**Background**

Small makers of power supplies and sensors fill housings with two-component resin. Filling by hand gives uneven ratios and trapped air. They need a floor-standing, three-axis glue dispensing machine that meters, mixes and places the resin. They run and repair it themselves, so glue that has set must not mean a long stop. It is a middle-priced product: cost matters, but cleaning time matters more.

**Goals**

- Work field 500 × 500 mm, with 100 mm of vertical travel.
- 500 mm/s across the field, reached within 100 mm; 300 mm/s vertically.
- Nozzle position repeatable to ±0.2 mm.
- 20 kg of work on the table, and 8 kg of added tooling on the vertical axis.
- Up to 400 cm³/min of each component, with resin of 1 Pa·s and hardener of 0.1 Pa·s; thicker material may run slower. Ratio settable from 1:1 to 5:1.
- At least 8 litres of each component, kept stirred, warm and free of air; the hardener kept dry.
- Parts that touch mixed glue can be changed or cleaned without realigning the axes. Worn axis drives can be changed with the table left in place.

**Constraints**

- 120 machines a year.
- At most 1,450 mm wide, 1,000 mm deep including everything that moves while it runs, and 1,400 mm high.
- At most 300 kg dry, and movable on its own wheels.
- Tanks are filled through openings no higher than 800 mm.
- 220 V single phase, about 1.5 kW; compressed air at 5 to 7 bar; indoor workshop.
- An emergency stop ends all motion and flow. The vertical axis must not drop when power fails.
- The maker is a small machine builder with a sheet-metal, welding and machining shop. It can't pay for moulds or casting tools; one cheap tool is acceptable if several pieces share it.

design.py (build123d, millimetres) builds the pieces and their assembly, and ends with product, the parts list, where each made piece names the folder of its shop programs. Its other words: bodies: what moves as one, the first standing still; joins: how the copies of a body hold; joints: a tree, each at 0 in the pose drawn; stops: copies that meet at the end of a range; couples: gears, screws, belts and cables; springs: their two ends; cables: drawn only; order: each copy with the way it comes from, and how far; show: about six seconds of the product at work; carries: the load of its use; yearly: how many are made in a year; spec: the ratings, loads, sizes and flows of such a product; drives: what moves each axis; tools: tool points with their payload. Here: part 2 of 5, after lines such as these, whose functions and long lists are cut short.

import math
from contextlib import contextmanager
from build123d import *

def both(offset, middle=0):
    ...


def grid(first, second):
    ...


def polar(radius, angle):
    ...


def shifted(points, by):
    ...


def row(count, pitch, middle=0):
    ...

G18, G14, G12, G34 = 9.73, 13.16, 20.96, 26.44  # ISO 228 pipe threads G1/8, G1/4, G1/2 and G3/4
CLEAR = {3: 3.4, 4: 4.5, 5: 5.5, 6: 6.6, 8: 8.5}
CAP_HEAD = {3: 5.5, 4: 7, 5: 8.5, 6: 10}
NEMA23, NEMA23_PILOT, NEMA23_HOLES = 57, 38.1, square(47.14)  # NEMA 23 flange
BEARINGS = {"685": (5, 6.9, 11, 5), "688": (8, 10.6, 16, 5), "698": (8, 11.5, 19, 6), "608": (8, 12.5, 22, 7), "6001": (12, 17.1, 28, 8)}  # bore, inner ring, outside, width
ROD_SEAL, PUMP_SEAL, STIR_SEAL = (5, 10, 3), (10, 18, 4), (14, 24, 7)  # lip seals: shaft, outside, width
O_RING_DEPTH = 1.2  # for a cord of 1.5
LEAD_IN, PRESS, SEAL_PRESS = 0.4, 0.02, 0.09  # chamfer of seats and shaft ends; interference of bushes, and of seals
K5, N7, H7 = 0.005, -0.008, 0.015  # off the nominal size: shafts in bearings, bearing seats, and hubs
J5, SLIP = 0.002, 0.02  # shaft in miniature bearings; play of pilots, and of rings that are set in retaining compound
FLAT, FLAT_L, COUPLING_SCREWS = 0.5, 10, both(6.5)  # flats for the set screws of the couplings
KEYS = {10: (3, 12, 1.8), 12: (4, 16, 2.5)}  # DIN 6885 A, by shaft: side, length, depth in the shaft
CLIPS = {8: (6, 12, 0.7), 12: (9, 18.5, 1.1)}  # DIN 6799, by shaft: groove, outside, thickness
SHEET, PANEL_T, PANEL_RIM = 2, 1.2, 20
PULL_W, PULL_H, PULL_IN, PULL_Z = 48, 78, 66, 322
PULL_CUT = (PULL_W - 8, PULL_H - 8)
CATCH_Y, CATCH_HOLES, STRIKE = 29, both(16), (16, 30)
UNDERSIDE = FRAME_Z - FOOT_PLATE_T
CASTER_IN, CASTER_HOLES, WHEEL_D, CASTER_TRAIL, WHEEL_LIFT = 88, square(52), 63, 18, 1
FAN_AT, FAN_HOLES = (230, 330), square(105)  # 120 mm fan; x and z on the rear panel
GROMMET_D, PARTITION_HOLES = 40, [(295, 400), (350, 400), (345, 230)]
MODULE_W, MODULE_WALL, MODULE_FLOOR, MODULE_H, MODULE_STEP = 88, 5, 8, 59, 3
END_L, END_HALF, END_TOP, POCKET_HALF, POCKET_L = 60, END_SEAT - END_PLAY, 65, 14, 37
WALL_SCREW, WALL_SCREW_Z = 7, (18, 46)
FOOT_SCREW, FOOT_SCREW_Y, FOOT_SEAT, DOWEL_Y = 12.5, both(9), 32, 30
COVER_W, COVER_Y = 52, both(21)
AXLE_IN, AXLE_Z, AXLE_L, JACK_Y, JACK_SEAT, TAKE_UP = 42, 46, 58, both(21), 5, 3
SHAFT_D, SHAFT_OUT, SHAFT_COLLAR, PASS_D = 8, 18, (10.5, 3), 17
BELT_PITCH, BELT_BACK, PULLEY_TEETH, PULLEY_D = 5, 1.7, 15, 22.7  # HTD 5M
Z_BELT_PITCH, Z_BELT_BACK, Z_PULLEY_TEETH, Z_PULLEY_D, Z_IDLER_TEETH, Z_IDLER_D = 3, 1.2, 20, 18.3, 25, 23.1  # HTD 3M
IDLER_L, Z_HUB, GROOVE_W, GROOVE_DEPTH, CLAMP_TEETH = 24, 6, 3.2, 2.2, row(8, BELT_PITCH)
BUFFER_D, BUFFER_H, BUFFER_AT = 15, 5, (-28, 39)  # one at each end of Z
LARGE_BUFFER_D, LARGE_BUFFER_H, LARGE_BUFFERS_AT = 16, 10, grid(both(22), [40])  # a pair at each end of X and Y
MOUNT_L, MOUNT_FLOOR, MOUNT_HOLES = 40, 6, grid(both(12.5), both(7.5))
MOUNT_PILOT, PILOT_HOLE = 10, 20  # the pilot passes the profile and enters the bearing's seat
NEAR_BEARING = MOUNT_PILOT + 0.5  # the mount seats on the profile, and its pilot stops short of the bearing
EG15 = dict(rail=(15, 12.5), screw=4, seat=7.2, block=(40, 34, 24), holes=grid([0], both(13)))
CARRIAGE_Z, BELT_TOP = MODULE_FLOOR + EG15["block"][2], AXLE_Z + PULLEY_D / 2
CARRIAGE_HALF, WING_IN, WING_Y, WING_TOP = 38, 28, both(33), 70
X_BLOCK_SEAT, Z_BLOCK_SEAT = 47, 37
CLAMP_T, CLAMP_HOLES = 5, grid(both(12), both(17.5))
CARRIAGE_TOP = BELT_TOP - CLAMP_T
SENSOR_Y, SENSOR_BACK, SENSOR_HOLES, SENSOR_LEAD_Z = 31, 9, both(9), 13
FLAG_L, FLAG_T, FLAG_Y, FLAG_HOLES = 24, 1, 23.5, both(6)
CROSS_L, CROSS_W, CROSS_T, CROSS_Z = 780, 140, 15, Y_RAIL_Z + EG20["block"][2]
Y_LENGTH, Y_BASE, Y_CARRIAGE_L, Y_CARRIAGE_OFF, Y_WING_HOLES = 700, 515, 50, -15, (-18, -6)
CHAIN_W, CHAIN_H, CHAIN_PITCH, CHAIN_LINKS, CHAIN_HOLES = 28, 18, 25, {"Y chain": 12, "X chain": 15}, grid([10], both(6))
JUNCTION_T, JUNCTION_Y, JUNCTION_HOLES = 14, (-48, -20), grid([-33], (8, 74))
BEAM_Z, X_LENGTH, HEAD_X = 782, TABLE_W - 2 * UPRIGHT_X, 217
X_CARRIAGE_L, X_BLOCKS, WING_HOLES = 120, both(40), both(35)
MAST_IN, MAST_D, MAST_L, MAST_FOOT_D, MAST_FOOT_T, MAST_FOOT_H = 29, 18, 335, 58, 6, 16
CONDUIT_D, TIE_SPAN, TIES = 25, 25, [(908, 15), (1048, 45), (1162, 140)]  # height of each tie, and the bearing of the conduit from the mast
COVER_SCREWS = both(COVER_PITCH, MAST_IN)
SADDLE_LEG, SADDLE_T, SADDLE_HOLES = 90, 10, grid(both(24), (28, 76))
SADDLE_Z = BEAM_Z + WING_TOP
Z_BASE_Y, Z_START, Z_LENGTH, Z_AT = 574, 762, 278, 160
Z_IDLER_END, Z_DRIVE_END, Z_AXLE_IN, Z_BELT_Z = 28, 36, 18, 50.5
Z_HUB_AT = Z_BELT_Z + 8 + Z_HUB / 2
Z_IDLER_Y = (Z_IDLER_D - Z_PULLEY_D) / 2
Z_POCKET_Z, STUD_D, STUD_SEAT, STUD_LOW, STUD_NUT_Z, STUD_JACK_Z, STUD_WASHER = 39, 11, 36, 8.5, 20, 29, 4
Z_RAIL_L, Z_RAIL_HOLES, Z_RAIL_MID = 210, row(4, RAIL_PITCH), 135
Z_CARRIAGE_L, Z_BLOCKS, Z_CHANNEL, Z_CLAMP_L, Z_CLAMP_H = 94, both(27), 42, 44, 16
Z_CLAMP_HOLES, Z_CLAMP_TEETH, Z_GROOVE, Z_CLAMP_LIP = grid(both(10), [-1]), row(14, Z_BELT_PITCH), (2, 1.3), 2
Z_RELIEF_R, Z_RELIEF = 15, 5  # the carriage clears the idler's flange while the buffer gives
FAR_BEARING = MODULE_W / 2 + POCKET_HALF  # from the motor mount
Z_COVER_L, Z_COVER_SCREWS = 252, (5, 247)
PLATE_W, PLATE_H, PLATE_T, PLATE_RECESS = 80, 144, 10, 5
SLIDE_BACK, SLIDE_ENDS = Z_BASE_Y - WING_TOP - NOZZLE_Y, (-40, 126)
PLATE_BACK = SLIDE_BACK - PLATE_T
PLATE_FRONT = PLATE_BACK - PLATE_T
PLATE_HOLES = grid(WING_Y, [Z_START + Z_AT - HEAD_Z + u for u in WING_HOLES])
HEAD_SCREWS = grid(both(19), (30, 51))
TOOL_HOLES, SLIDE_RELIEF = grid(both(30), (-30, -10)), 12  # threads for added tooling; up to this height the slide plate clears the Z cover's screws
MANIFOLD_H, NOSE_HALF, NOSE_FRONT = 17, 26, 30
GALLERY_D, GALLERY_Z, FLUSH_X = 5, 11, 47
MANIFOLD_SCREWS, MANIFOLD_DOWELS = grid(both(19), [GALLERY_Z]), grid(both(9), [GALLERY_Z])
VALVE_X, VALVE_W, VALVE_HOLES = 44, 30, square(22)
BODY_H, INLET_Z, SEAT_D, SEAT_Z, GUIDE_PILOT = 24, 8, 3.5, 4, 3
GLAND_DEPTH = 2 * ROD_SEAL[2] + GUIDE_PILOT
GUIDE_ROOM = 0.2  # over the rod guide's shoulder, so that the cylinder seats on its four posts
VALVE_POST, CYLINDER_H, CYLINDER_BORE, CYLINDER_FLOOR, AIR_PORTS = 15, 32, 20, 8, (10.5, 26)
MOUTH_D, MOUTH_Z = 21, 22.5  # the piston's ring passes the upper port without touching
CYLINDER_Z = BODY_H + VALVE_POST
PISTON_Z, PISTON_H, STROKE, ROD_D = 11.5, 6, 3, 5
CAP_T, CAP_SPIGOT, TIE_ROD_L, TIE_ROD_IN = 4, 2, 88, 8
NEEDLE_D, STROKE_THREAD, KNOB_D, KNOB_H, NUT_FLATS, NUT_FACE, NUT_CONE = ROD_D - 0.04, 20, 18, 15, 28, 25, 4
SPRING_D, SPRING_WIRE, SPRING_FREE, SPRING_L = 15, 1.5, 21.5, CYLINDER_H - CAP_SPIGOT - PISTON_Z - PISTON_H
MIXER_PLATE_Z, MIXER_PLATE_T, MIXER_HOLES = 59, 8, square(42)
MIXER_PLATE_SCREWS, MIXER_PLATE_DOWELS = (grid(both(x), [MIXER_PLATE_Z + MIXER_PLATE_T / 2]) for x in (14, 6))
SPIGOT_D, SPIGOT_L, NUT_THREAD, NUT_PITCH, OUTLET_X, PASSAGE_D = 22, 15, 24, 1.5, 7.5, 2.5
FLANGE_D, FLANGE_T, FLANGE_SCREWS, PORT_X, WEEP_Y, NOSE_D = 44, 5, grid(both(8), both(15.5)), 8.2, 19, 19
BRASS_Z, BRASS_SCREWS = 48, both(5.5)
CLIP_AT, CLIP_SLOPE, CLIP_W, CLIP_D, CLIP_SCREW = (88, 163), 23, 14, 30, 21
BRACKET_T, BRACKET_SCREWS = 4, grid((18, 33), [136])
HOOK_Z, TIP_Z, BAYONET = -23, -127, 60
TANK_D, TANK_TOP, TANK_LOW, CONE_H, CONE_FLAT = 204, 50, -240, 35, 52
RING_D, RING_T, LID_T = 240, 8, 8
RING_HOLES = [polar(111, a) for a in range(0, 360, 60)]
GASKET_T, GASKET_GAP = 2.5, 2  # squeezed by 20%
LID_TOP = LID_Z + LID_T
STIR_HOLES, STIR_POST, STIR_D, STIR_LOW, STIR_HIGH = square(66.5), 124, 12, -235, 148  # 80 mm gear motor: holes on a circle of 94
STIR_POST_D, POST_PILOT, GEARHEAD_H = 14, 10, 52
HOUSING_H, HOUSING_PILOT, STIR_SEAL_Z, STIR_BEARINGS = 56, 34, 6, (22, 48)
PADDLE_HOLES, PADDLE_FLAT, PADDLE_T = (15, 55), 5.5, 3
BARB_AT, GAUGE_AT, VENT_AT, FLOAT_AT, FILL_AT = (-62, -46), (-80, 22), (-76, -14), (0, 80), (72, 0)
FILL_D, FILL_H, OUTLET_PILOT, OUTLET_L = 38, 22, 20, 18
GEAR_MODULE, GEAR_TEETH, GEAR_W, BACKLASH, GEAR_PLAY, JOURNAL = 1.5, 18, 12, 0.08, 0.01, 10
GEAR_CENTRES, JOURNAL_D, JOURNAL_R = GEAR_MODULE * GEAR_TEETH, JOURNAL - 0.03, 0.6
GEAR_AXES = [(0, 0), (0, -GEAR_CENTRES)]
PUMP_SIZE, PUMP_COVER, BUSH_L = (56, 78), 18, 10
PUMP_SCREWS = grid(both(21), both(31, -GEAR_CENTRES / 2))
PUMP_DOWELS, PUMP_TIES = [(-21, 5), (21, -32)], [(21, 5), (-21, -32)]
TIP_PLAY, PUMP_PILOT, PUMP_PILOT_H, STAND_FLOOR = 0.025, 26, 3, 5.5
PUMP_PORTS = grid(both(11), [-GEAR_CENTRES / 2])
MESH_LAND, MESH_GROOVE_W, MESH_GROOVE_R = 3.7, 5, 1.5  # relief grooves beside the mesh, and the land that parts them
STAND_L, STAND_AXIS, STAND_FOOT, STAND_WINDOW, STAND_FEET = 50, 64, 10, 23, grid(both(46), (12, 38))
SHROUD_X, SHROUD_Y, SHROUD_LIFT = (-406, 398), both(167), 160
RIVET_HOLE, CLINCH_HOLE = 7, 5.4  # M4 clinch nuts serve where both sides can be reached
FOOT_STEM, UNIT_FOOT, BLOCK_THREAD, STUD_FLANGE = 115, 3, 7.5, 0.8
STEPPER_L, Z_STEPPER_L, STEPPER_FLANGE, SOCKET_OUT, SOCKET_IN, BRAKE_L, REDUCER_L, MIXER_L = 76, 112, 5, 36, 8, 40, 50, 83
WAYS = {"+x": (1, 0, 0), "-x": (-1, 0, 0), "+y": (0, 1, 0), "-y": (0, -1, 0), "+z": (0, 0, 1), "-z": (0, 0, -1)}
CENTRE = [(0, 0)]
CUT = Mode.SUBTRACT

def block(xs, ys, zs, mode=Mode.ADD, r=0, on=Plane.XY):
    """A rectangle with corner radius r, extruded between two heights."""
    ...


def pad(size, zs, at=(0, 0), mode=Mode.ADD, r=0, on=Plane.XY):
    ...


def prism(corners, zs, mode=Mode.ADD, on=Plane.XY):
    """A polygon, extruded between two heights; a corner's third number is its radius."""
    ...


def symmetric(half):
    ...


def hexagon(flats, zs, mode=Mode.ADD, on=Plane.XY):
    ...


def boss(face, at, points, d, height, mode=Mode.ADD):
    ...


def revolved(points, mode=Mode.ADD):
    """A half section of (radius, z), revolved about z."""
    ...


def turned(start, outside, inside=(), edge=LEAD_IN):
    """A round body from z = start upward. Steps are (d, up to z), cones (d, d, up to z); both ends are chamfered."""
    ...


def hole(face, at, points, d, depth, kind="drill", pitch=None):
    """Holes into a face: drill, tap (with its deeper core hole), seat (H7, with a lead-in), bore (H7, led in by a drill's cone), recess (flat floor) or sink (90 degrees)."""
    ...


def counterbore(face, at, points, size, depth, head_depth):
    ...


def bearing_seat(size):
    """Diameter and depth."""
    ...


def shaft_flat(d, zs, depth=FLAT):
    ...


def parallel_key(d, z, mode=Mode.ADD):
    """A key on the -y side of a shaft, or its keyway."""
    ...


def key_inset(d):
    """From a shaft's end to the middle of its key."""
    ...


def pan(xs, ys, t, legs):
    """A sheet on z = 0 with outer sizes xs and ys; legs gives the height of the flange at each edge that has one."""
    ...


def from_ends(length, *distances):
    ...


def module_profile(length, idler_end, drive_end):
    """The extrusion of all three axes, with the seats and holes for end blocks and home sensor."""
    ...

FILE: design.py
def make_z_profile():
    with BuildPart() as p:
        module_profile(Z_LENGTH, Z_IDLER_END, Z_DRIVE_END)
        hole("-z", 0, grid([Z_RAIL_MID + x for x in Z_RAIL_HOLES], [0]), 4, MODULE_FLOOR, "tap")
        hole("-z", 0, [(SADDLE_Z - Z_START + z, x) for x, z in SADDLE_HOLES], 5, MODULE_FLOOR, "tap")
        hole("-z", 0, [(Z_LENGTH - Z_AXLE_IN, 0)], PILOT_HOLE, MODULE_FLOOR)
        hole("-z", 0, shifted(MOUNT_HOLES, (Z_LENGTH - Z_AXLE_IN, 0)), CLEAR[4], MODULE_FLOOR)
        hole("-z", 0, [(Z_AXLE_IN, Z_IDLER_Y)], 22, MODULE_FLOOR)  # a socket reaches the idler's nut
    return p.part


def end_block(length, way, buffers):
    """A plug for the profile. Its outer end is x = 0, and it runs to way * length."""
    block((0, way * length), both(END_HALF), (MODULE_FLOOR, END_TOP))
    for face, at in zip(("-y", "+y"), both(END_HALF)):
        hole(face, at, grid([way * WALL_SCREW], WALL_SCREW_Z), 4, 9, "tap")
    hole("+x" if way > 0 else "-x", way * length, buffers, 4, 7, "tap")


def lying_end_block(way):
    end_block(END_L, way, LARGE_BUFFERS_AT)
    block((way * (END_L - POCKET_L), way * (END_L + 10)), both(POCKET_HALF), (AXLE_Z - 16, END_TOP), CUT, 6.5)
    counterbore("+z", END_TOP, grid([way * FOOT_SCREW], FOOT_SCREW_Y), 6, END_TOP - MODULE_FLOOR, END_TOP - FOOT_SEAT)
    hole("+z", END_TOP, grid([way * x for x in COVER_SCREWS], COVER_Y), 4, 10, "tap")


def drive_bores(face, at, axle, wall, far):
    """Both bearing seats, bored from the motor's side; the mount stands that wall away from the face."""
    sign, (near, width) = 1 if face[0] == "+" else -1, bearing_seat("698")
    hole(face, at, axle, near, NEAR_BEARING + width - wall, "seat")
    hole(face, at, axle, PASS_D, far - wall)
    hole(face, at - sign * (far - wall), axle, *bearing_seat("688"), "bore")
    hole(face, at, axle, 13.5, far - wall + BEARINGS["688"][3] + 2, "recess")


def make_drive_block():
    with BuildPart() as p:
        lying_end_block(-1)
        drive_bores("+y", END_HALF, [(-AXLE_IN, AXLE_Z)], MODULE_W / 2 - END_HALF, FAR_BEARING)
        hole("+y", END_HALF, shifted(MOUNT_HOLES, (-AXLE_IN, AXLE_Z)), 4, 11, "tap")
    return p.part


def make_idler_block():
    with BuildPart() as p:
        lying_end_block(1)
        with BuildSketch(Plane.XZ):
            with Locations((AXLE_IN, AXLE_Z)):
                SlotCenterToCenter(2 * TAKE_UP, SHAFT_D + 0.2)
        extrude(amount=END_HALF, both=True, mode=CUT)
        counterbore("-x", 0, grid(JACK_Y, [AXLE_Z]), 4, AXLE_IN + 10, JACK_SEAT)
    return p.part


def make_z_drive_block():
    with BuildPart() as p:
        end_block(Z_DRIVE_END, -1, [BUFFER_AT])
        block((-4, -Z_DRIVE_END - 10), both(POCKET_HALF), (Z_POCKET_Z, END_TOP), CUT, 6.5)
        axle, (far, width) = [(-Z_AXLE_IN, 0)], bearing_seat("608")
        hole("+z", Z_POCKET_Z, axle, far, width, "seat")  # a 608 carries the overhung pulley and locates the shaft
        hole("-z", MODULE_FLOOR, axle, bearing_seat("698")[0], Z_POCKET_Z - width - MODULE_FLOOR, "seat")  # bored in line with it from the pulley's side
        hole("-z", MODULE_FLOOR, shifted(MOUNT_HOLES, axle[0]), 4, 13, "tap")
        hole("+z", END_TOP, grid([Z_COVER_SCREWS[1] - Z_LENGTH], COVER_Y), 4, 10, "tap")
    return p.part


def make_z_idler_block():
    with BuildPart() as p:
        end_block(Z_IDLER_END, 1, [BUFFER_AT])
        block((2.5, Z_IDLER_END + 10), both(POCKET_HALF, Z_IDLER_Y), (STUD_SEAT, END_TOP), CUT, 6.5)
        block((5, Z_IDLER_END + 10), both(11, Z_IDLER_Y), (MODULE_FLOOR, STUD_NUT_Z), CUT, 6.5)
        with BuildSketch():
            with Locations((Z_AXLE_IN, Z_IDLER_Y)):
                SlotCenterToCenter(TAKE_UP, STUD_D + 0.2)
        extrude(amount=END_TOP, mode=CUT)
        hole("-x", 0, [(Z_IDLER_Y, STUD_JACK_Z)], CLEAR[4], Z_IDLER_END)
        hole("+z", END_TOP, grid([Z_COVER_SCREWS[0]], COVER_Y), 4, 10, "tap")
    return p.part


def make_motor_mount():
    with BuildPart() as p:
        pad((NEMA23, NEMA23), (0, MOUNT_L), r=4)
        hole("+z", MOUNT_L, CENTRE, NEMA23_PILOT, MOUNT_L - MOUNT_FLOOR, "seat")
        hole("+z", MOUNT_L, NEMA23_HOLES, 4, 10, "tap")
        boss("-z", 0, CENTRE, bearing_seat("698")[0] - SLIP, MOUNT_PILOT)  # it also keeps the pressed bearing from walking out
        hole("-z", -MOUNT_PILOT, CENTRE, 15.5, MOUNT_PILOT + MOUNT_FLOOR)
        hole("-z", 0, MOUNT_HOLES, CLEAR[4], MOUNT_FLOOR)
        hole("-x", -NEMA23 / 2, [(0, SHAFT_OUT + 2)], 22, 14)  # a key reaches the coupling's screws
    return p.part


def drive_shaft(length, pulley):
    """Only the near bearing's seat is tight; it ends at a collar."""
    collar, width = SHAFT_COLLAR
    turned(-length, [(SHAFT_D - SLIP, -NEAR_BEARING - BEARINGS["698"][3]), (SHAFT_D + K5, -NEAR_BEARING), (collar, width - NEAR_BEARING), (SHAFT_D, SHAFT_OUT)])
    shaft_flat(SHAFT_D, both(FLAT_L / 2, -pulley))
    shaft_flat(SHAFT_D, (SHAFT_OUT - FLAT_L, SHAFT_OUT))


def make_drive_shaft():
    with BuildPart() as p:
        drive_shaft(FAR_BEARING + BEARINGS["688"][3] + 0.5, MODULE_W / 2)
    return p.part


def make_z_drive_shaft():
    with BuildPart() as p:
        drive_shaft(Z_HUB_AT + Z_HUB / 2, Z_HUB_AT)
    return p.part


def make_idler_spacer():
    with BuildPart() as p:
        thickness = POCKET_HALF - IDLER_L / 2 - 0.05
        turned(0, [(10.5, 0.6), (16, thickness)], edge=0)
        hole("-z", 0, CENTRE, SHAFT_D + 0.1, thickness)
    return p.part


def make_idler_axle():
    with BuildPart() as p:
        turned(-AXLE_L / 2, [(SHAFT_D - 0.02, AXLE_L / 2)])
        hole("-x", -SHAFT_D / 2, grid([0], JACK_Y), 4, SHAFT_D, "tap")
    return p.part


def make_idler_stud():
    with BuildPart() as p:
        low, high = both(IDLER_L / 2, Z_BELT_Z)
        turned(STUD_LOW, [(SHAFT_D, STUD_NUT_Z + 2), (STUD_D, STUD_SEAT), (18, low - 1), (10.4, low), (SHAFT_D, high), (6, high + 0.75), (SHAFT_D, high + 2)])
        hole("-x", -STUD_D / 2, [(0, STUD_JACK_Z)], 4, STUD_D, "tap")
    return p.part


def carriage(length, deck, wing_top):
    """A slide whose two wings rise past the cover strip."""
    section = [(CARRIAGE_HALF, CARRIAGE_Z), (CARRIAGE_HALF, wing_top), (WING_IN, wing_top), (WING_IN, deck)]
    prism(symmetric(section), both(length / 2), on=Plane.YZ)
    hole("-z", CARRIAGE_Z, grid([(length - FLAG_L) / 2 + x for x in FLAG_HOLES], [FLAG_Y]), 3, 6.5, "tap")


def belt_way(length, width):
    """The tunnel for the belt's return run, and the threads of its clamp."""
    pad((length, width), (CARRIAGE_Z, CARRIAGE_Z + 6), mode=CUT)
    hole("+z", CARRIAGE_TOP, CLAMP_HOLES, 4, 11, "tap")


def make_y_carriage():
    with BuildPart() as p:
        carriage(Y_CARRIAGE_L, CARRIAGE_TOP, CROSS_Z - Y_BASE)
        hole("-z", CARRIAGE_Z, grid(Y_WING_HOLES, WING_Y), CLEAR[5], CROSS_Z - Y_BASE - CARRIAGE_Z)
        belt_way(Y_CARRIAGE_L, 23)
    return p.part


def make_x_carriage():
    with BuildPart() as p:
        carriage(X_CARRIAGE_L, CARRIAGE_TOP, WING_TOP)
        hole("+z", WING_TOP, grid(WING_HOLES, WING_Y), 5, 13, "tap")
        belt_way(X_CARRIAGE_L, 18)
        counterbore("+z", CARRIAGE_TOP, block_screws(X_BLOCKS), 4, CARRIAGE_TOP - CARRIAGE_Z, CARRIAGE_TOP - X_BLOCK_SEAT)
    return p.part


def block_screws(blocks):
    return [point for x in blocks for point in shifted(EG15["holes"], (x, 0))]


def make_z_carriage():
    with BuildPart() as p:
        carriage(Z_CARRIAGE_L, Z_CHANNEL, WING_TOP)
        with BuildSketch():
            with Locations((Z_RELIEF - Z_RELIEF_R - Z_CARRIAGE_L / 2, Z_IDLER_Y)):
                Circle(Z_RELIEF_R)
        extrude(amount=Z_CHANNEL, mode=CUT)
        hole("+z", WING_TOP, grid(WING_HOLES, WING_Y), 5, 13, "tap")
        land, back = Z_CLAMP_L / 2, -Z_PULLEY_D / 2 - Z_BELT_BACK
        prism(symmetric([(land + 8, -WING_IN - 1), (land + 8, -WING_IN), (land, -WING_IN, 6.5), (land, back)]), (Z_CHANNEL, Z_CHANNEL + Z_CLAMP_H))
        counterbore("+z", Z_CHANNEL, block_screws(Z_BLOCKS), 4, Z_CHANNEL - CARRIAGE_Z, Z_CHANNEL - Z_BLOCK_SEAT)
        hole("+z", Z_CHANNEL, Z_CLAMP_HOLES, 4, Z_CHANNEL - CARRIAGE_Z, "tap")
    return p.part


def make_belt_clamp():  # one lies under both belt ends and takes their teeth, another presses on their backs
    with BuildPart() as p:
        pad((44, 48), (0, CLAMP_T), r=2)
        with BuildSketch(Plane.XY.offset(CLAMP_T)):
            with Locations(*grid(CLAMP_TEETH, [0])):
                SlotOverall(24, GROOVE_W, rotation=90)
        extrude(amount=-GROOVE_DEPTH, mode=CUT)
        hole("+z", CLAMP_T, CLAMP_HOLES, CLEAR[4], CLAMP_T)
        hole("+z", CLAMP_T, CLAMP_HOLES, 9, 2.5, "sink")
    return p.part


def make_z_belt_clamp():  # seven teeth of each belt end are locked against the carriage, and a lip shuts them in
    with BuildPart() as p:
        face, (width, depth), lip = -Z_PULLEY_D / 2, Z_GROOVE, Z_CLAMP_H + 1
        top = lip + Z_CLAMP_LIP
        block(both(Z_CLAMP_L / 2), (face, 5), (0, lip))
        for x in Z_CLAMP_TEETH:
            block(both(width / 2, x), (face, face + depth), (0, lip), CUT)
        block(both(Z_CLAMP_L / 2), (face - Z_CLAMP_LIP, 5), (lip, top))
        counterbore("+z", top, Z_CLAMP_HOLES, 4, top, top - Z_CLAMP_H)
    return p.part


def make_home_flag():
    with BuildPart() as p:
        pan(both(FLAG_L / 2), (FLAG_Y - SENSOR_Y - FLAG_T / 2, 4.5), FLAG_T, {"-y": 15})
        hole("+z", FLAG_T, grid(FLAG_HOLES, [0]), CLEAR[3], FLAG_T)
    return p.part


def make_x_cover():
    with BuildPart() as p:
        block((0, X_LENGTH), both(COVER_W / 2), (0, SHEET), r=1)
        hole("+z", SHEET, grid(from_ends(X_LENGTH, *COVER_SCREWS), COVER_Y), CLEAR[4], SHEET)
    return p.part


def make_z_cover():
    with BuildPart() as p:
        block((0, Z_COVER_L), both(COVER_W / 2), (0, SHEET), r=1)
        hole("+z", SHEET, grid(Z_COVER_SCREWS, COVER_Y), CLEAR[4], SHEET)
    return p.part


# ================================================================ Mixing head
def make_slide_plate():  # it stays on the carriage when the head comes off
    with BuildPart() as p:
        block(both(PLATE_W / 2), (PLATE_BACK, SLIDE_BACK), SLIDE_ENDS)
        counterbore("-y", PLATE_BACK, PLATE_HOLES, 5, PLATE_T, PLATE_RECESS + 0.5)
        block(both(PLATE_W), (SLIDE_BACK - SHEET, SLIDE_BACK + 1), (SLIDE_ENDS[0] - 1, SLIDE_RELIEF), CUT)
        hole("-y", PLATE_BACK, HEAD_SCREWS, 4, PLATE_T, "tap")
        hole("-y", PLATE_BACK, TOOL_HOLES, 5, PLATE_T, "tap")
        hole("-y", PLATE_BACK, MANIFOLD_SCREWS, CAP_HEAD[5] + 1, 1, "recess")  # room for the screw heads in the head plate's back
    return p.part


def make_head_plate():
    with BuildPart() as p:
        block(both(PLATE_W / 2), (PLATE_FRONT, PLATE_BACK), (0, PLATE_H))
        counterbore("-y", PLATE_FRONT, HEAD_SCREWS, 4, PLATE_T, PLATE_RECESS)
        counterbore("+y", PLATE_BACK, MANIFOLD_SCREWS, 5, PLATE_T, PLATE_RECESS)
        counterbore("+y", PLATE_BACK, MIXER_PLATE_SCREWS, 4, PLATE_T, PLATE_RECESS)
        hole("+y", PLATE_BACK, MANIFOLD_DOWELS + MIXER_PLATE_DOWELS, 4 + H7, PLATE_T, "seat")
        hole("+y", PLATE_BACK, BRACKET_SCREWS, 4, PLATE_T, "tap")
    return p.part


CLIP_PLANE = Plane(Plane.XZ.location * Pos(*CLIP_AT, -PLATE_BACK) * Rot(0, 0, CLIP_SLOPE))


def make_conduit_bracket():
    with BuildPart() as p:
        (x, z), (far, high) = BRACKET_SCREWS[0], CLIP_AT
        corners = [(x - 8, z - 8, 3), (far - 20, z - 8, 10), (far + 18, z, 5), (far + 6, high + 10, 5), (far - 28, high + 10, 5), (PLATE_W / 2, z + 8, 5), (x - 8, z + 8, 3)]
        prism(corners, (0, BRACKET_T))
        hole("+z", BRACKET_T, BRACKET_SCREWS, CLEAR[4], BRACKET_T)
        hole("+z", BRACKET_T, shifted([polar(CLIP_SCREW, CLIP_SLOPE - 90)], CLIP_AT), 4, BRACKET_T, "tap")
    return p.part


def make_manifold():
    with BuildPart() as p:
        end, side, (_, _, seat, width) = VALVE_X + VALVE_W / 2, VALVE_W / 2, BEARINGS["685"]
        outline = [(NOSE_HALF, -NOSE_FRONT), (NOSE_HALF, -side, 4.5), (end, -side), (end, side), (NOSE_HALF, side, 4.5), (NOSE_HALF, PLATE_FRONT)]
        prism(symmetric(outline), (0, MANIFOLD_H))
        hole("+z", MANIFOLD_H, CENTRE, ROD_D + 1, MANIFOLD_H)
        hole("+z", MANIFOLD_H, CENTRE, 8, 2 * width + 0.3, "recess")
        hole("+z", MANIFOLD_H, CENTRE, seat + SLIP, 2 * width, "seat")
        hole("-z", 0, CENTRE, FLANGE_D, FLANGE_T, "seat")
        hole("-z", FLANGE_T, FLANGE_SCREWS, 4, 8, "tap")
        hole("-z", FLANGE_T, grid(both(PORT_X), [0]), 7.2, O_RING_DEPTH, "recess")
        hole("-z", FLANGE_T, grid(both(PORT_X), [0]), 3, GALLERY_Z + 3 - FLANGE_T)
        for face, x in zip(("-x", "+x"), both(VALVE_X)):
            hole(face, math.copysign(end, x), [(0, GALLERY_Z)], GALLERY_D, end - PORT_X, "recess")
            hole(face, math.copysign(end, x), [(0, GALLERY_Z)], 6, 8, "tap")
            hole("+z", MANIFOLD_H, [(x, 0)], SEAT_D, MANIFOLD_H - GALLERY_Z)
            hole("+z", MANIFOLD_H, [(x, 0)], 9.2, O_RING_DEPTH, "recess")
            hole("+z", MANIFOLD_H, shifted(VALVE_HOLES, (x, 0)), 4, TIE_ROD_IN + 1, "tap")
        hole("+y", side, grid(both(FLUSH_X), [GALLERY_Z]), PASSAGE_D, side)  # solvent enters each gallery behind its valve seat
        hole("+y", side, grid(both(FLUSH_X), [GALLERY_Z]), 5, 5, "tap")
        hole("+y", PLATE_FRONT, MANIFOLD_SCREWS, 5, 13, "tap")
        hole("+y", PLATE_FRONT, MANIFOLD_DOWELS, 4, 7, "seat")
    return p.part


def make_outlet_spigot():  # its flange is the pilot, and the oblong screw pattern clocks its passages; it comes off for cleaning
    with BuildPart() as p:
        turned(-SPIGOT_L, [(NOSE_D, O_RING_DEPTH - SPIGOT_L), (SPIGOT_D, 3 - SPIGOT_L), (SPIGOT_D, NUT_THREAD, 4 - SPIGOT_L), (NUT_THREAD, -3), (SPIGOT_D - 0.5, 0), (FLANGE_D - SLIP, FLANGE_T)], edge=0.2)
        hole("-z", -SPIGOT_L, CENTRE, ROD_D + 0.3, FLANGE_T + SPIGOT_L)  # a close bore backs the seals
        hole("-z", -SPIGOT_L, CENTRE, ROD_SEAL[1], 2 * ROD_SEAL[2], "seat")
        hole("-z", -SPIGOT_L, grid(both(OUTLET_X), [0]), PASSAGE_D, SPIGOT_L + FLANGE_T)
        hole("+z", FLANGE_T, FLANGE_SCREWS, CLEAR[4], FLANGE_T)
        hole("-y", -FLANGE_D / 2, [(0, FLANGE_T / 2)], PASSAGE_D, FLANGE_D / 2)  # what passes both seals drips out here, short of the bearings
        hole("-z", 0, [(0, -WEEP_Y)], 2, FLANGE_T / 2)
    return p.part


def make_mixer_nut():  # tightened by spanner to 4 N m
    with BuildPart() as p:
        top, lip = -3, -SPIGOT_L - 2
        hexagon(NUT_FLATS, (lip - 3, top))
        revolved([(NUT_FACE / 2, lip - 3), (NUT_FACE / 2 + NUT_CONE, lip - 3), (NUT_FACE / 2 + NUT_CONE, lip - 3 + NUT_CONE)], CUT)
        hole("+z", top, CENTRE, 20.2, top - lip + 3)
        hole("+z", top, CENTRE, NUT_THREAD - NUT_PITCH, top - lip, "recess")
        hole("+z", top, CENTRE, NUT_THREAD, 11, "tap", NUT_PITCH)
    return p.part


def make_mixer_shaft():
    with BuildPart() as p:
        low, top = HOOK_Z - 4, BRASS_Z - 2
        turned(low, [(ROD_D - SLIP, MANIFOLD_H - 2 * BEARINGS["685"][3]), (ROD_D + J5, MANIFOLD_H), (6.5, MANIFOLD_H + 3), (ROD_D, top)])
        shaft_flat(ROD_D, (top - 7, top))
        hole("-y", -ROD_D / 2, [(0, HOOK_Z)], 2, ROD_D)
    return p.part


def make_mixer_plate():
    with BuildPart() as p:
        top = MIXER_PLATE_Z + MIXER_PLATE_T
        block(both(NOSE_HALF), (-NOSE_FRONT, PLATE_FRONT), (MIXER_PLATE_Z, top))
        hole("+z", top, CENTRE, 22, MIXER_PLATE_T, "seat")
        hole("+z", top, MIXER_HOLES, 3, MIXER_PLATE_T, "tap")
        hole("+y", PLATE_FRONT, MIXER_PLATE_SCREWS, 4, 13, "tap")
        hole("+y", PLATE_FRONT, MIXER_PLATE_DOWELS, 4, 7, "seat")
    return p.part


def make_valve_body():
    with BuildPart() as p:
        pad((VALVE_W, VALVE_W), (0, BODY_H), r=1)
        hole("+z", BODY_H, VALVE_HOLES, CLEAR[4], BODY_H)
        hole("+z", BODY_H, CENTRE, SEAT_D, BODY_H)
        hole("+z", BODY_H, CENTRE, 8, BODY_H - SEAT_Z, "recess")
        hole("+z", BODY_H, CENTRE, ROD_SEAL[1], GLAND_DEPTH, "seat")
        hole("+x", VALVE_W / 2, [(0, INLET_Z)], 4, VALVE_W / 2 - 3)
        hole("+x", VALVE_W / 2, [(0, INLET_Z)], G18, 7, "tap")
    return p.part


def make_rod_guide():  # its two pilots line the cylinder up with the valve body, and keep the seals in
    with BuildPart() as p:
        pilot, top = ROD_SEAL[1] - 2 * SLIP, VALVE_POST + GUIDE_PILOT
        turned(-GUIDE_PILOT, [(pilot, 0), (12, VALVE_POST - GUIDE_ROOM), (pilot, top)], edge=0.3)
        hole("+z", top, CENTRE, ROD_D, top + GUIDE_PILOT, "seat")
        hole("-y", -6, [(0, VALVE_POST / 2)], 3, 6)  # a leak shows here
    return p.part


def make_valve_post():
    with BuildPart() as p:
        turned(0, [(7, VALVE_POST)], edge=0.3)
        hole("+z", VALVE_POST, CENTRE, CLEAR[4], VALVE_POST)
    return p.part


def make_air_cylinder():
    with BuildPart() as p:
        pad((VALVE_W, VALVE_W), (0, CYLINDER_H), r=2)
        boss("+z", 0, grid([0], both(VALVE_W / 2 + 5.7)), 13, CYLINDER_H, CUT)  # flutes
        hole("+z", CYLINDER_H, VALVE_HOLES, CLEAR[4], CYLINDER_H)
        hole("+z", CYLINDER_H, CENTRE, MOUTH_D, CYLINDER_H - MOUTH_Z, "recess")
        hole("+z", MOUTH_Z, CENTRE, CYLINDER_BORE, MOUTH_Z - CYLINDER_FLOOR, "seat")
        hole("+z", CYLINDER_H, CENTRE, 25, O_RING_DEPTH, "recess")
        hole("-z", 0, CENTRE, ROD_D + 0.5, CYLINDER_FLOOR)
        hole("-z", 0, CENTRE, ROD_SEAL[1], ROD_SEAL[2] + GUIDE_PILOT, "seat")
        hole("+x", VALVE_W / 2, grid([0], AIR_PORTS), 5, 5.5, "tap")
    return p.part


def make_cylinder_cap():
    with BuildPart() as p:
        pad((VALVE_W, VALVE_W), (0, CAP_T), r=2)
        boss("-z", 0, CENTRE, MOUTH_D - 0.1, CAP_SPIGOT)
        hole("+z", CAP_T, VALVE_HOLES, CLEAR[4], CAP_T)
        hole("+z", CAP_T, CENTRE, 8, CAP_T + CAP_SPIGOT, "tap", 1)
    return p.part


def make_needle():  # its cone closes on the edge of the seat hole
    with BuildPart() as p:
        d, shoulder = NEEDLE_D, CYLINDER_Z + PISTON_Z
        turned(SEAT_Z - (SEAT_D - 2), [(2, d, SEAT_Z + d - SEAT_D), (d, shoulder), (3, shoulder + 1.5), (4, shoulder + PISTON_H - 0.5)])
    return p.part


def make_piston():
    with BuildPart() as p:
        d = CYLINDER_BORE - 0.1
        turned(0, [(d, 2), (17.5, 4), (d, PISTON_H)], edge=0.3)
        hole("+z", PISTON_H, CENTRE, 4, PISTON_H, "tap")
    return p.part


def make_stroke_screw():
    with BuildPart() as p:
        turned(0, [(8, STROKE_THREAD), (6.5, STROKE_THREAD + 2), (KNOB_D, STROKE_THREAD + KNOB_H)], edge=0.6)
    return p.part


# ================================================================ Tanks and stirrers
def make_tank_shell():
    with BuildPart() as p:
        turned(TANK_LOW, [(TANK_D, TANK_TOP)], [(TANK_D - 2 * SHEET, TANK_TOP)], edge=0)
    return p.part


def make_tank_cone():
    with BuildPart() as p:
        rim, flat = TANK_D / 2 - SHEET, CONE_FLAT / 2
        slope = math.atan2(CONE_H, rim - flat)
        revolved([(OUTLET_PILOT / 2, 0), (flat, 0), (rim, CONE_H), (rim + SHEET * math.sin(slope), CONE_H - SHEET * math.cos(slope)),
                  (flat + SHEET * math.tan(slope / 2), -SHEET), (OUTLET_PILOT / 2, -SHEET)])
    return p.part


def make_tank_outlet():
    with BuildPart() as p:
        turned(-OUTLET_L, [(28, -SHEET), (OUTLET_PILOT - 0.2, 0)])
        hole("-z", -OUTLET_L, CENTRE, G14, OUTLET_L, "tap")
    return p.part


def make_tank_ring():
    with BuildPart() as p:
        turned(0, [(RING_D, RING_T)], [(TANK_D + 0.4, RING_T)], edge=0)
        hole("+z", RING_T, RING_HOLES, 6, RING_T, "tap")
    return p.part

def make_lid_gasket():
    with BuildPart() as p:
        turned(0, [(RING_D, GASKET_T)], [(TANK_D - 2 * SHEET, GASKET_T)], edge=0)
        hole("+z", GASKET_T, RING_HOLES, CLEAR[6], GASKET_T)
    return p.part


def make_tank_lid():
    with BuildPart() as p:
        boss("+z", 0, CENTRE, RING_D, LID_T)
        hole("+z", LID_T, CENTRE, HOUSING_PILOT + 0.2, LID_T)
        hole("+z", LID_T, [FILL_AT], FILL_D + 0.2, LID_T)
        hole("+z", LID_T, RING_HOLES, CLEAR[6], LID_T)
        hole("+z", LID_T, STIR_HOLES, POST_PILOT + 0.2, LID_T)
        hole("+z", LID_T, [BARB_AT, GAUGE_AT, VENT_AT], G14, LID_T, "tap")
        hole("+z", LID_T, [FLOAT_AT], G12, LID_T, "tap")
    return p.part


def make_fill_neck():
    with BuildPart() as p:
        turned(-LID_T, [(FILL_D, 0), (FILL_D + 6, FILL_H)])
        hole("+z", FILL_H, CENTRE, G34, FILL_H + LID_T, "tap")
    return p.part


def make_seal_housing():
    with BuildPart() as p:
        turned(-LID_T, [(HOUSING_PILOT, 0), (42, HOUSING_H)], [(STIR_SEAL[1] - 4, STIR_SEAL_Z), (STIR_SEAL[1], STIR_BEARINGS[0]), (bearing_seat("6001")[0], HOUSING_H)])
    return p.part


def make_bearing_spacer():
    with BuildPart() as p:
        _, _, outside, width = BEARINGS["6001"]
        length = STIR_BEARINGS[1] - STIR_BEARINGS[0] - width
        turned(0, [(outside - 0.1, length)], [(outside - 4, length)])
    return p.part


def make_stirrer_post():  # seal-welded under the lid
    with BuildPart() as p:
        turned(-LID_T, [(POST_PILOT, 0), (STIR_POST_D, STIR_POST)])
        hole("+z", STIR_POST, CENTRE, 6, 15, "tap")
    return p.part


def make_stirrer_shaft():  # its bearings lie between a shoulder and a clip
    with BuildPart() as p:
        d, (groove, _, clip), journal = STIR_SEAL[0], CLIPS[STIR_D], STIR_D - SLIP
        top, shoulder, neck = (z - STIR_LOW for z in (STIR_HIGH, LID_TOP + STIR_BEARINGS[0], LID_TOP + HOUSING_H))
        turned(0, [(d, shoulder - 1), (d, d - 0.5, shoulder), (journal, neck), (groove, neck + clip + 0.1), (journal, top)])
        parallel_key(STIR_D, top - key_inset(STIR_D), CUT)
        shaft_flat(d, (0, sum(PADDLE_HOLES)), d / 2 - PADDLE_FLAT)
        hole("-y", -PADDLE_FLAT, grid([0], PADDLE_HOLES), 5, PADDLE_FLAT + d / 2, "tap")
    return p.part


def make_paddle():
    with BuildPart() as p:
        height = sum(PADDLE_HOLES)
        block(both(80), (0, height), (0, PADDLE_T), r=8)
        for x in both(40):
            pad((48, 38), (0, PADDLE_T), (x, height / 2), CUT, 6)
        hole("+z", PADDLE_T, grid([0], PADDLE_HOLES), CLEAR[5], PADDLE_T)
    return p.part


# ================================================================ Gear pumps
def pump_plate(thickness, dowel=5 + H7):
    """Its ground faces seal metal to metal."""
    pad(PUMP_SIZE, (0, thickness), (0, -GEAR_CENTRES / 2), r=6)
    hole("+z", thickness, PUMP_SCREWS, CLEAR[5], thickness)
    hole("+z", thickness, PUMP_DOWELS, dowel, thickness, "seat")


def drain_grooves(face):
    """What leaks to the journals goes back to the suction side, so the shaft seal bears no pressure."""
    length = PUMP_PORTS[1][0] - MESH_LAND / 2
    with BuildSketch(Plane.XY.offset(face)) as grooves:
        for axis in GEAR_AXES:
            SlotCenterPoint([(a + b) / 2 for a, b in zip(axis, PUMP_PORTS[1])], axis, 3.5)
        with Locations(*grid(both((MESH_LAND + length) / 2), [-GEAR_CENTRES / 2])):  # glue shut in between two pairs of teeth leaves to the outlet, and refills from the inlet
            RectangleRounded(length, MESH_GROOVE_W, MESH_GROOVE_R)
    extrude(grooves.sketch, amount=0.8, both=True, mode=CUT)


def make_pump_front():
    with BuildPart() as p:
        pump_plate(PUMP_COVER, 5)
        drain_grooves(0)
        top = PUMP_COVER + PUMP_PILOT_H
        boss("+z", PUMP_COVER, CENTRE, PUMP_PILOT - SLIP, PUMP_PILOT_H)
        hole("+z", top, CENTRE, JOURNAL + 0.5, top)
        hole("+z", top, CENTRE, PUMP_SEAL[1], 2 * PUMP_SEAL[2], "seat")
        hole("-z", 0, PUMP_TIES, 5, 12, "tap")
        hole("-z", 0, GEAR_AXES, JOURNAL + 2, BUSH_L + JOURNAL_R, "seat")
    return p.part


def make_pump_centre():
    with BuildPart() as p:
        pump_plate(GEAR_W)
        hole("+z", GEAR_W, PUMP_TIES, CLEAR[5], GEAR_W)
        with BuildSketch():
            with Locations(*GEAR_AXES):
                Circle(GEAR_MODULE * (GEAR_TEETH + 2) / 2 + TIP_PLAY)
            with Locations((0, -GEAR_CENTRES / 2)):
                SlotCenterToCenter(2 * PUMP_PORTS[1][0], 11)
        extrude(amount=GEAR_W, mode=CUT)
    return p.part


def make_pump_rear():
    with BuildPart() as p:
        pump_plate(PUMP_COVER)
        drain_grooves(PUMP_COVER)
        hole("+z", PUMP_COVER, PUMP_TIES, CLEAR[5], PUMP_COVER)
        hole("+z", PUMP_COVER, GEAR_AXES, JOURNAL + 2, BUSH_L + JOURNAL_R, "seat")
        hole("-z", 0, PUMP_PORTS, 8, PUMP_COVER)
        hole("-z", 0, PUMP_PORTS, G14, 10, "tap")
    return p.part


def pinion(top):
    """An involute gear of 20 degrees, in one piece with its journals."""
    pitch_r = GEAR_CENTRES / 2
    base, tip, root = pitch_r * math.cos(math.radians(20)), pitch_r + GEAR_MODULE, pitch_r - 1.25 * GEAR_MODULE
    involute = lambda r: math.tan(math.acos(base / r)) - math.acos(base / r)
    half = lambda r: math.degrees((math.pi * GEAR_MODULE / 2 - BACKLASH) / (2 * pitch_r) + involute(pitch_r) - involute(r))
    radii, step = [base + (tip - base) * (k / 4) ** 1.5 for k in range(5)], 360 / GEAR_TEETH
    turned(0.5 - BUSH_L, [(JOURNAL_D, GEAR_PLAY), (root * 1.5, GEAR_W - GEAR_PLAY), (JOURNAL_D, top)])
    fillet(edges().filter_by(GeomType.CIRCLE).filter_by_position(Axis.Z, 0, GEAR_W).group_by(SortBy.RADIUS)[0], JOURNAL_R)
    with BuildSketch(Plane.XY.offset(GEAR_PLAY)) as teeth:
        with BuildLine():
            for a in (k * step for k in range(GEAR_TEETH)):
                for side in (-1, 1):
                    Line(polar(root, a + side * half(base)), polar(base, a + side * half(base)))
                    Spline(*[polar(r, a + side * half(r)) for r in radii])
                CenterArc((0, 0), tip, a - half(tip), 2 * half(tip))
                CenterArc((0, 0), root, a + half(base), step - 2 * half(base))
        make_face()
    extrude(teeth.sketch, amount=GEAR_W - 2 * GEAR_PLAY, dir=WAYS["+z"])


def make_drive_gear():
    with BuildPart() as p:
        top = GEAR_W + PUMP_COVER + STAND_WINDOW - 1
        pinion(top)
        parallel_key(JOURNAL, top - key_inset(JOURNAL), CUT)
    return p.part


def make_idler_gear():
    with BuildPart() as p:
        pinion(GEAR_W + BUSH_L - 0.5)
    return p.part


def make_pump_stand():
    with BuildPart() as p:
        foot = STAND_FOOT - STAND_AXIS
        prism(symmetric([(54, -STAND_AXIS), (54, foot), (30, foot, 10.5), (30, 30, 3)]), (0, STAND_L))
        hole("+z", STAND_L, CENTRE, NEMA23_PILOT, STAND_L - STAND_FLOOR, "seat")
        hole("-z", 0, CENTRE, PUMP_PILOT, PUMP_PILOT_H + 0.2, "seat")
        hole("-z", 0, CENTRE, 14, STAND_FLOOR)  # the floor keeps the shaft seals in
        hole("+z", STAND_L, NEMA23_HOLES, 4, 12, "tap")
        hole("-z", 0, PUMP_SCREWS, 5, 14, "tap")
        hole("-y", -STAND_AXIS, STAND_FEET, CLEAR[5], STAND_FOOT)
        hole("+y", 30, [(0, STAND_WINDOW)], 24, 17)  # a key reaches the coupling's screws
    return p.part


def make_valve_spring():
    with BuildPart() as p:
        turned(0, [(SPRING_D, SPRING_L)], [(SPRING_D - 2 * SPRING_WIRE, SPRING_L)], edge=0)
    return p.part


# ================================================================ Standard parts
def make_screw(d, length):
    with BuildPart() as p:
        turned(-length, [(d, 0), (CAP_HEAD[d], d)], edge=d / 10)
        hexagon({3: 2.5, 4: 3, 5: 4, 6: 5}[d], (0.45 * d, d), CUT)
    return p.part


def make_button_screw(d, length):
    with BuildPart() as p:
        turned(-length, [(d, 0), (1.9 * d, 0.08 * d), (1.9 * d, 1.7 * d, 0.22 * d), (1.7 * d, 0.8 * d, 0.55 * d)], edge=d / 10)
        hexagon(0.6 * d, (0.22 * d, d), CUT)
    return p.part


def make_flat_screw(d, length):
    with BuildPart() as p:
        turned(-length, [(d, -0.62 * d), (d, 2.24 * d, 0)], edge=d / 10)
        hexagon(0.6 * d, (-0.44 * d, 0), CUT)
    return p.part


def make_set_screw(d, length):
    with BuildPart() as p:
        turned(-length, [(d, 0)], edge=d / 10)
        hexagon(d / 2, (-0.4 * length, 0), CUT)
    return p.part


def make_dowel(d, length):
    with BuildPart() as p:
        turned(0, [(d, length)], edge=d / 10)
    return p.part


def make_nut(d, flats, height):
    with BuildPart() as p:
        hexagon(flats, (0, height))
        hole("+z", height, CENTRE, d, height)
    return p.part


def make_ring(bore, outside, width):
    with BuildPart() as p:
        turned(0, [(outside, width)], [(bore, width)], edge=0)
    return p.part


def make_inner_ring(size):
    bore, middle, _, width = BEARINGS[size]
    return make_ring(bore, middle, width)


def make_outer_ring(size):
    _, middle, outside, width = BEARINGS[size]
    land = outside - (outside - middle) / 2
    with BuildPart() as p:
        turned(0, [(outside, width)], [(land, 0.3), (middle + 0.1, width - 0.3), (land, width)], edge=0)
    return p.part


def make_lip_seal(shaft, outside, width, squeeze=0.1):
    with BuildPart() as p:
        turned(0, [(outside + SEAL_PRESS, width)], [(shaft - squeeze, width / 4), (shaft - squeeze, shaft + 15 * squeeze, width)], edge=0)
    return p.part


def make_o_ring(bore):
    with BuildPart() as p:
        Torus(bore / 2 + 0.75, 0.75)
    return p.part


def make_clinch_nut():
    with BuildPart() as p:
        turned(-0.9, [(CLINCH_HOLE, 0), (7.9, 2)], [(4, 2)], edge=0)
    return p.part


def make_rivet_nut():  # its bulge behind the wall is left off
    with BuildPart() as p:
        turned(-11, [(RIVET_HOLE - 0.1, -4), (RIVET_HOLE + 0.04, 0)], [(5, -2.5), (5.2, 0)], edge=0)
    return p.part


def make_weld_stud():
    with BuildPart() as p:
        turned(0, [(6.5, STUD_FLANGE), (5, 10)], edge=0)
    return p.part


def make_pivot_screw(shoulder):
    with BuildPart() as p:
        turned(-9, [(5, 0), (6, shoulder), (10, shoulder + 4.5)])
        hexagon(3, (shoulder + 2, shoulder + 4.5), CUT)
    return p.part


def make_tie_rod():
    with BuildPart() as p:
        turned(-TIE_ROD_L, [(4, 0)])
    return p.part


def make_key(shaft):
    with BuildPart() as p:
        parallel_key(shaft, 0)
    return p.part


def make_cover_post():
    with BuildPart() as p:
        hexagon(10, (0, SHROUD_LIFT))
        boss("-z", 0, CENTRE, 5, 10)
        hole("+z", SHROUD_LIFT, CENTRE, 5, 12)
    return p.part


# ================================================================ Bought units: cabinet
def make_levelling_foot():
    with BuildPart() as p:
        turned(0, [(78, 7), (78, 70, 11), (70, 30, 14), (26, 20, 20), (16, FOOT_STEM)], edge=1)
    return p.part


def make_caster():
    with BuildPart() as p:
        axle = WHEEL_D / 2 + WHEEL_LIFT - UNDERSIDE
        pad((68, 68), (-3, 0), r=6)
        hole("+z", 0, CASTER_HOLES, CLEAR[6], 3)
        boss("-z", -3, CENTRE, 50, 8)
        for side in ((14, 16.5), (-16.5, -14)):
            prism([(18, -10), (-18, -10), (-CASTER_TRAIL - 9, axle - 8, 5), (-CASTER_TRAIL + 8, axle - 8, 5)], side, on=Plane.XZ)
        boss("+y", -19, [(-CASTER_TRAIL, axle)], 8, 38)
    return p.part


def make_caster_wheel():
    with BuildPart() as p:
        Cylinder(WHEEL_D / 2, 27.6)
        fillet(p.edges().filter_by(GeomType.CIRCLE), 5)
        Hole(4.05)
    return p.part


def make_door_pull():
    with BuildPart() as p:
        w, h = PULL_CUT
        pad((PULL_W, PULL_H), (-2, 0), r=4)
        pad((w - 0.2, h - 0.2), (0, 16), r=2)
        prism(symmetric([(w / 2 + 0.5, PANEL_T + 0.1), (w / 2 - 0.5, 6)]), both(12), on=Plane.XZ)
        pad((w - 3.4, h - 3.4), (-2, 14.4), mode=CUT, r=2)
        block((-w / 2, -w / 2 + 12), both(h / 2), (-2, 0))
    return p.part


def make_door_catch():
    with BuildPart() as p:
        depth = 2 * (CATCH_Y - PANEL_RIM)
        pad((depth - 3, 42), (0, 2))
        pad((depth, 22), (0, 14))
        hole("+z", 2, grid([0], CATCH_HOLES), CLEAR[5], 2)
    return p.part


def make_bushing(wall):
    with BuildPart() as p:
        turned(-8, [(GROMMET_D - 1, GROMMET_D + 1, -wall - 0.1), (GROMMET_D - 0.2, 0), (GROMMET_D + 6, 2)], [(GROMMET_D - 3, 2)])
        for size in ((GROMMET_D + 2, 3), (3, GROMMET_D + 2)):
            pad(size, (-8, 0), mode=CUT)
    return p.part


def make_fan():
    with BuildPart() as p:
        pad((120, 120), (0, 25), r=6)
        hole("+z", 25, CENTRE, 114, 25)
        hole("+z", 25, FAN_HOLES, 4, 25)
        boss("+z", 2, CENTRE, 42, 23)
        for size in ((118, 5), (5, 118)):
            pad(size, (22, 25))
        with Locations((0, 0, 12)), PolarLocations(36, 7):
            Box(36, 26, 1.5, rotation=(35, 0, 0))
    return p.part


def make_gland():
    with BuildPart() as p:
        hexagon(19, (0, 3.5))
        turned(-8, [(16, 0), (15.2, 5.5), (21.2, 19), (21.2, 15.2, 25)])
        hole("+z", 25, CENTRE, 9, 33)
    return p.part


def make_air_inlet():
    with BuildPart() as p:
        hexagon(19, (0, 5))
        turned(-16, [(16, 0), (15, 14)])
        hole("+z", 14, CENTRE, 8, 30)
    return p.part


# ================================================================ Bought units: axes
def rail_section(kind, play=0.0):
    half, height = kind["rail"][0] / 2 + play, kind["rail"][1]
    return symmetric([(half, 0), (half, height - 8), (half - 2, height - 6), (half - 2, height - 5), (half, height - 3), (half, height + play)])


def make_rail(kind, length, holes):
    with BuildPart() as p:
        height = kind["rail"][1]
        prism(rail_section(kind), both(length / 2), on=Plane.YZ)
        counterbore("+z", height, grid(holes, [0]), kind["screw"], height, height - kind["seat"])
    return p.part


def make_guide_block(kind):
    with BuildPart() as p:
        length, width, height = kind["block"]
        pad((length - 14, width), (4.5, height))
        pad((length, width - 1), (4.5, height - 1))
        prism(rail_section(kind, 0.04), both(length / 2), CUT, Plane.YZ)
        hole("+z", height, kind["holes"], kind["screw"], BLOCK_THREAD)
    return p.part


def stepper_stack(start, length=STEPPER_L):
    """The laminations, end bells and keyed socket of a 57 mm stepper, relieved at the corners for a driver."""
    for size in ((NEMA23, 37), (37, NEMA23)):
        pad(size, (start, start + length), r=2)
    block((-SOCKET_OUT, 0), both(9), both(5, start + length - SOCKET_IN))


def make_stepper(length=STEPPER_L, brake=0):
    with BuildPart() as p:
        pad((NEMA23, NEMA23), (0, STEPPER_FLANGE), r=4)
        boss("-z", 0, CENTRE, NEMA23_PILOT - 0.05, 1.6)
        stepper_stack(0, length)
        if brake:
            boss("+z", length, CENTRE, 55, brake)
        hole("-z", 0, NEMA23_HOLES, CLEAR[4], STEPPER_FLANGE)
        hole("-z", -1.6, CENTRE, SHAFT_D + 0.1, 72)
        boss("+z", 11.9, CENTRE, 33, 50.2, CUT)
    return p.part


def make_rotor(shaft, out, core, span):
    """A motor's shaft, which stands out toward -z, with its core between two heights."""
    with BuildPart() as p:
        turned(-out, [(shaft, span[0]), (core, span[1]), (shaft, span[1] + 6)])
        if shaft in KEYS:
            parallel_key(shaft, key_inset(shaft) - out)
        else:
            shaft_flat(shaft, (-out, 1.5 * FLAT_L - out))
    return p.part


def make_coupling(bore, d, length, screws_at=COUPLING_SCREWS):
    """Two hubs and the spider or disc between them."""
    with BuildPart() as p:
        end = length / 2
        turned(-end, [(d, -2), (d - 1, 2), (d, end)], [(bore + H7, end)])
        hole("-y", -d / 2, grid([0], screws_at), coupling_screw(bore), d / 2)
        if bore in KEYS:
            side, _, depth = KEYS[bore]
            block(both((side + H7) / 2), (depth - side - bore / 2 - 0.2, 0), both(end), CUT)
    return p.part


def coupling_screw(bore):
    return 4 if bore > ROD_D else 3


def toothed_wheel(teeth, d, face, hub, bore):
    turned(-face - hub, [(d + 4, -face), (d, face), (d + 4, face + 1.5)], bore, edge=0.3)
    with BuildSketch() as grooves:
        with PolarLocations(d / 2, teeth):
            SlotOverall(*((4.3, 3.1) if teeth == PULLEY_TEETH else (2.5, 1.9)))
    extrude(grooves.sketch, amount=face, both=True, mode=CUT)


def make_pulley(teeth, d, width, hub=1.5, screw=0):
    with BuildPart() as p:
        toothed_wheel(teeth, d, width / 2 + 0.5, hub, [(SHAFT_D + H7, width / 2 + 2)])
        hole("-y", -d, [(0, screw)], 4, d)
    return p.part


def make_idler(teeth, d):
    with BuildPart() as p:
        end, (seat, width) = IDLER_L / 2, bearing_seat("688")
        toothed_wheel(teeth, d, end - 1.5, 1.5, [(seat, width - end), (14, end - width), (seat, end)])
    return p.part


def band(first, second, span, thickness, width):
    """A closed band round two circles, the second at span from the origin."""
    for grow, mode in ((thickness, Mode.ADD), (0, CUT)):
        way = math.degrees(math.atan2(span[1], span[0]))
        side = math.degrees(math.acos((first - second) / 2 / math.hypot(*span)))
        near, far = ([polar(d / 2 + grow, way + a) for a in turn] for d, turn in ((first, (side, 180, -side)), (second, (-side, 0, side))))
        far = shifted(far, span)
        with BuildSketch() as loop:
            with BuildLine():
                ThreePointArc(*near)
                Line(near[2], far[0])
                ThreePointArc(*far)
                Line(far[2], near[0])
            make_face()
        extrude(loop.sketch, amount=width / 2, both=True, mode=mode)


def make_belt(span, width, pulley=PULLEY_D, idler=PULLEY_D, back=BELT_BACK):  # an open belt whose ends meet in the clamp, drawn closed and without its teeth
    with BuildPart() as p:
        band(pulley, idler, span, back, width)
    return p.part


def make_cable_tie():
    with BuildPart() as p:
        band(MAST_D, CONDUIT_D, (TIE_SPAN, 0), 1, 3.6)
        pad((4, 5), both(2.5), (TIE_SPAN + CONDUIT_D / 2 + 2.5, 0))
    return p.part


def make_conduit_clip():  # a rib inside it catches the conduit's corrugations
    with BuildPart() as p:
        boss("+x", -CLIP_W / 2, [(0, CLIP_D / 2)], CLIP_D, CLIP_W)
        block(both(CLIP_W / 2), (-CLIP_SCREW - 6, 8), (0, UNIT_FOOT))
        hole("+x", CLIP_W / 2, [(0, CLIP_D / 2)], CONDUIT_D, CLIP_W)
        hole("+z", UNIT_FOOT, [(0, -CLIP_SCREW)], CLEAR[4], UNIT_FOOT)
    return p.part


def make_buffer(d, height):
    with BuildPart() as p:
        turned(-6, [(4, 0), (d, height)])
    return p.part


def make_home_sensor():
    with BuildPart() as p:
        pad((26, 14), (0, 3), r=2)
        pad((10, 14), (0, 16))
        pad((10, 5), (7, 16), mode=CUT)
        hole("+z", 3, grid(SENSOR_HOLES, [0]), CLEAR[3], 3)
    return p.part


def make_chain(links):
    """The end bracket and the links that never lift; the rolling loop is drawn among the cables"""
    with BuildPart() as p:
        length = links * CHAIN_PITCH
        block((-length, 0), both(CHAIN_W / 2), (0, CHAIN_H))
        block((0, 20), both(CHAIN_W / 2), (0, 2))
        block((-length, 0), both(CHAIN_W / 2 - 3), (1, CHAIN_H - 1), CUT)
        with Locations(*[(x, 0, CHAIN_H / 2) for x in row(links, CHAIN_PITCH, -length / 2)]):
            Box(10, CHAIN_W - 6, CHAIN_H, mode=CUT)
        hole("+z", 2, CHAIN_HOLES, CLEAR[4], 2)
    return p.part


def make_junction_box():
    with BuildPart() as p:
        block((-JUNCTION_T, 0), JUNCTION_Y, (2, 80), r=3)
        hole("-x", -JUNCTION_T, JUNCTION_HOLES, CLEAR[4], JUNCTION_T)
    return p.part


# ================================================================ Bought units: glue and air
def make_mixer_motor():
    with BuildPart() as p:
        pad((52, 52), (0, 3), r=4)
        turned(-2, [(21.95, 0), (50, 76), (48, MIXER_L)])
        hole("+z", 3, MIXER_HOLES, CLEAR[3], 3)
        hole("-z", -2, CENTRE, ROD_D + 0.1, 72)
        boss("+z", 9.9, CENTRE, 31, 50.2, CUT)
    return p.part


def make_mixer_tube():
    with BuildPart() as p:
        bell, neck, taper = -SPIGOT_L, -SPIGOT_L - 12, TIP_Z + 14
        turned(TIP_Z, [(4, 14, taper), (14, neck), (14, 20, bell - 6), (20, bell - 2), (22.2, bell)], [(2, 12, taper), (12, neck), (12, 18, bell - 6), (18, bell)], edge=0)
    return p.part


def make_mixer_element():
    with BuildPart() as p:
        turned(TIP_Z + 15, [(4, HOOK_Z - 6), (8.5, HOOK_Z + 3)])
        for k, z in enumerate(row(14, 5.7, -72)):
            with Locations(Pos(0, 0, z) * Rot(0, 0, 90 * k)):
                with PolarLocations(3, 2):
                    Box(4.6, 5, 1.6, rotation=(50, 0, 0))
        hole("+z", HOOK_Z + 3, CENTRE, ROD_D + 0.05, 7.2)
        hole("-y", -5, [(0, HOOK_Z)], 2, 10)
        for a in (90, 270):  # a bayonet, which the motor turns shut
            prism([(0, 0), polar(6, a - BAYONET), polar(6, a - 2)], both(1.02, HOOK_Z), CUT)
        pad((2.2, 10), (HOOK_Z - 1.02, HOOK_Z + 3), mode=CUT, on=Plane.XY.rotated((0, 0, -BAYONET)))
    return p.part


def fitting(thread, length, flats, steps, bore):
    """A threaded stem under z = 0, a hexagon on it, and round steps above."""
    turned(-length, [(thread, 6), *steps])
    hexagon(flats, (0, 6))
    hole("-z", -length, CENTRE, bore, length + steps[-1][-1])
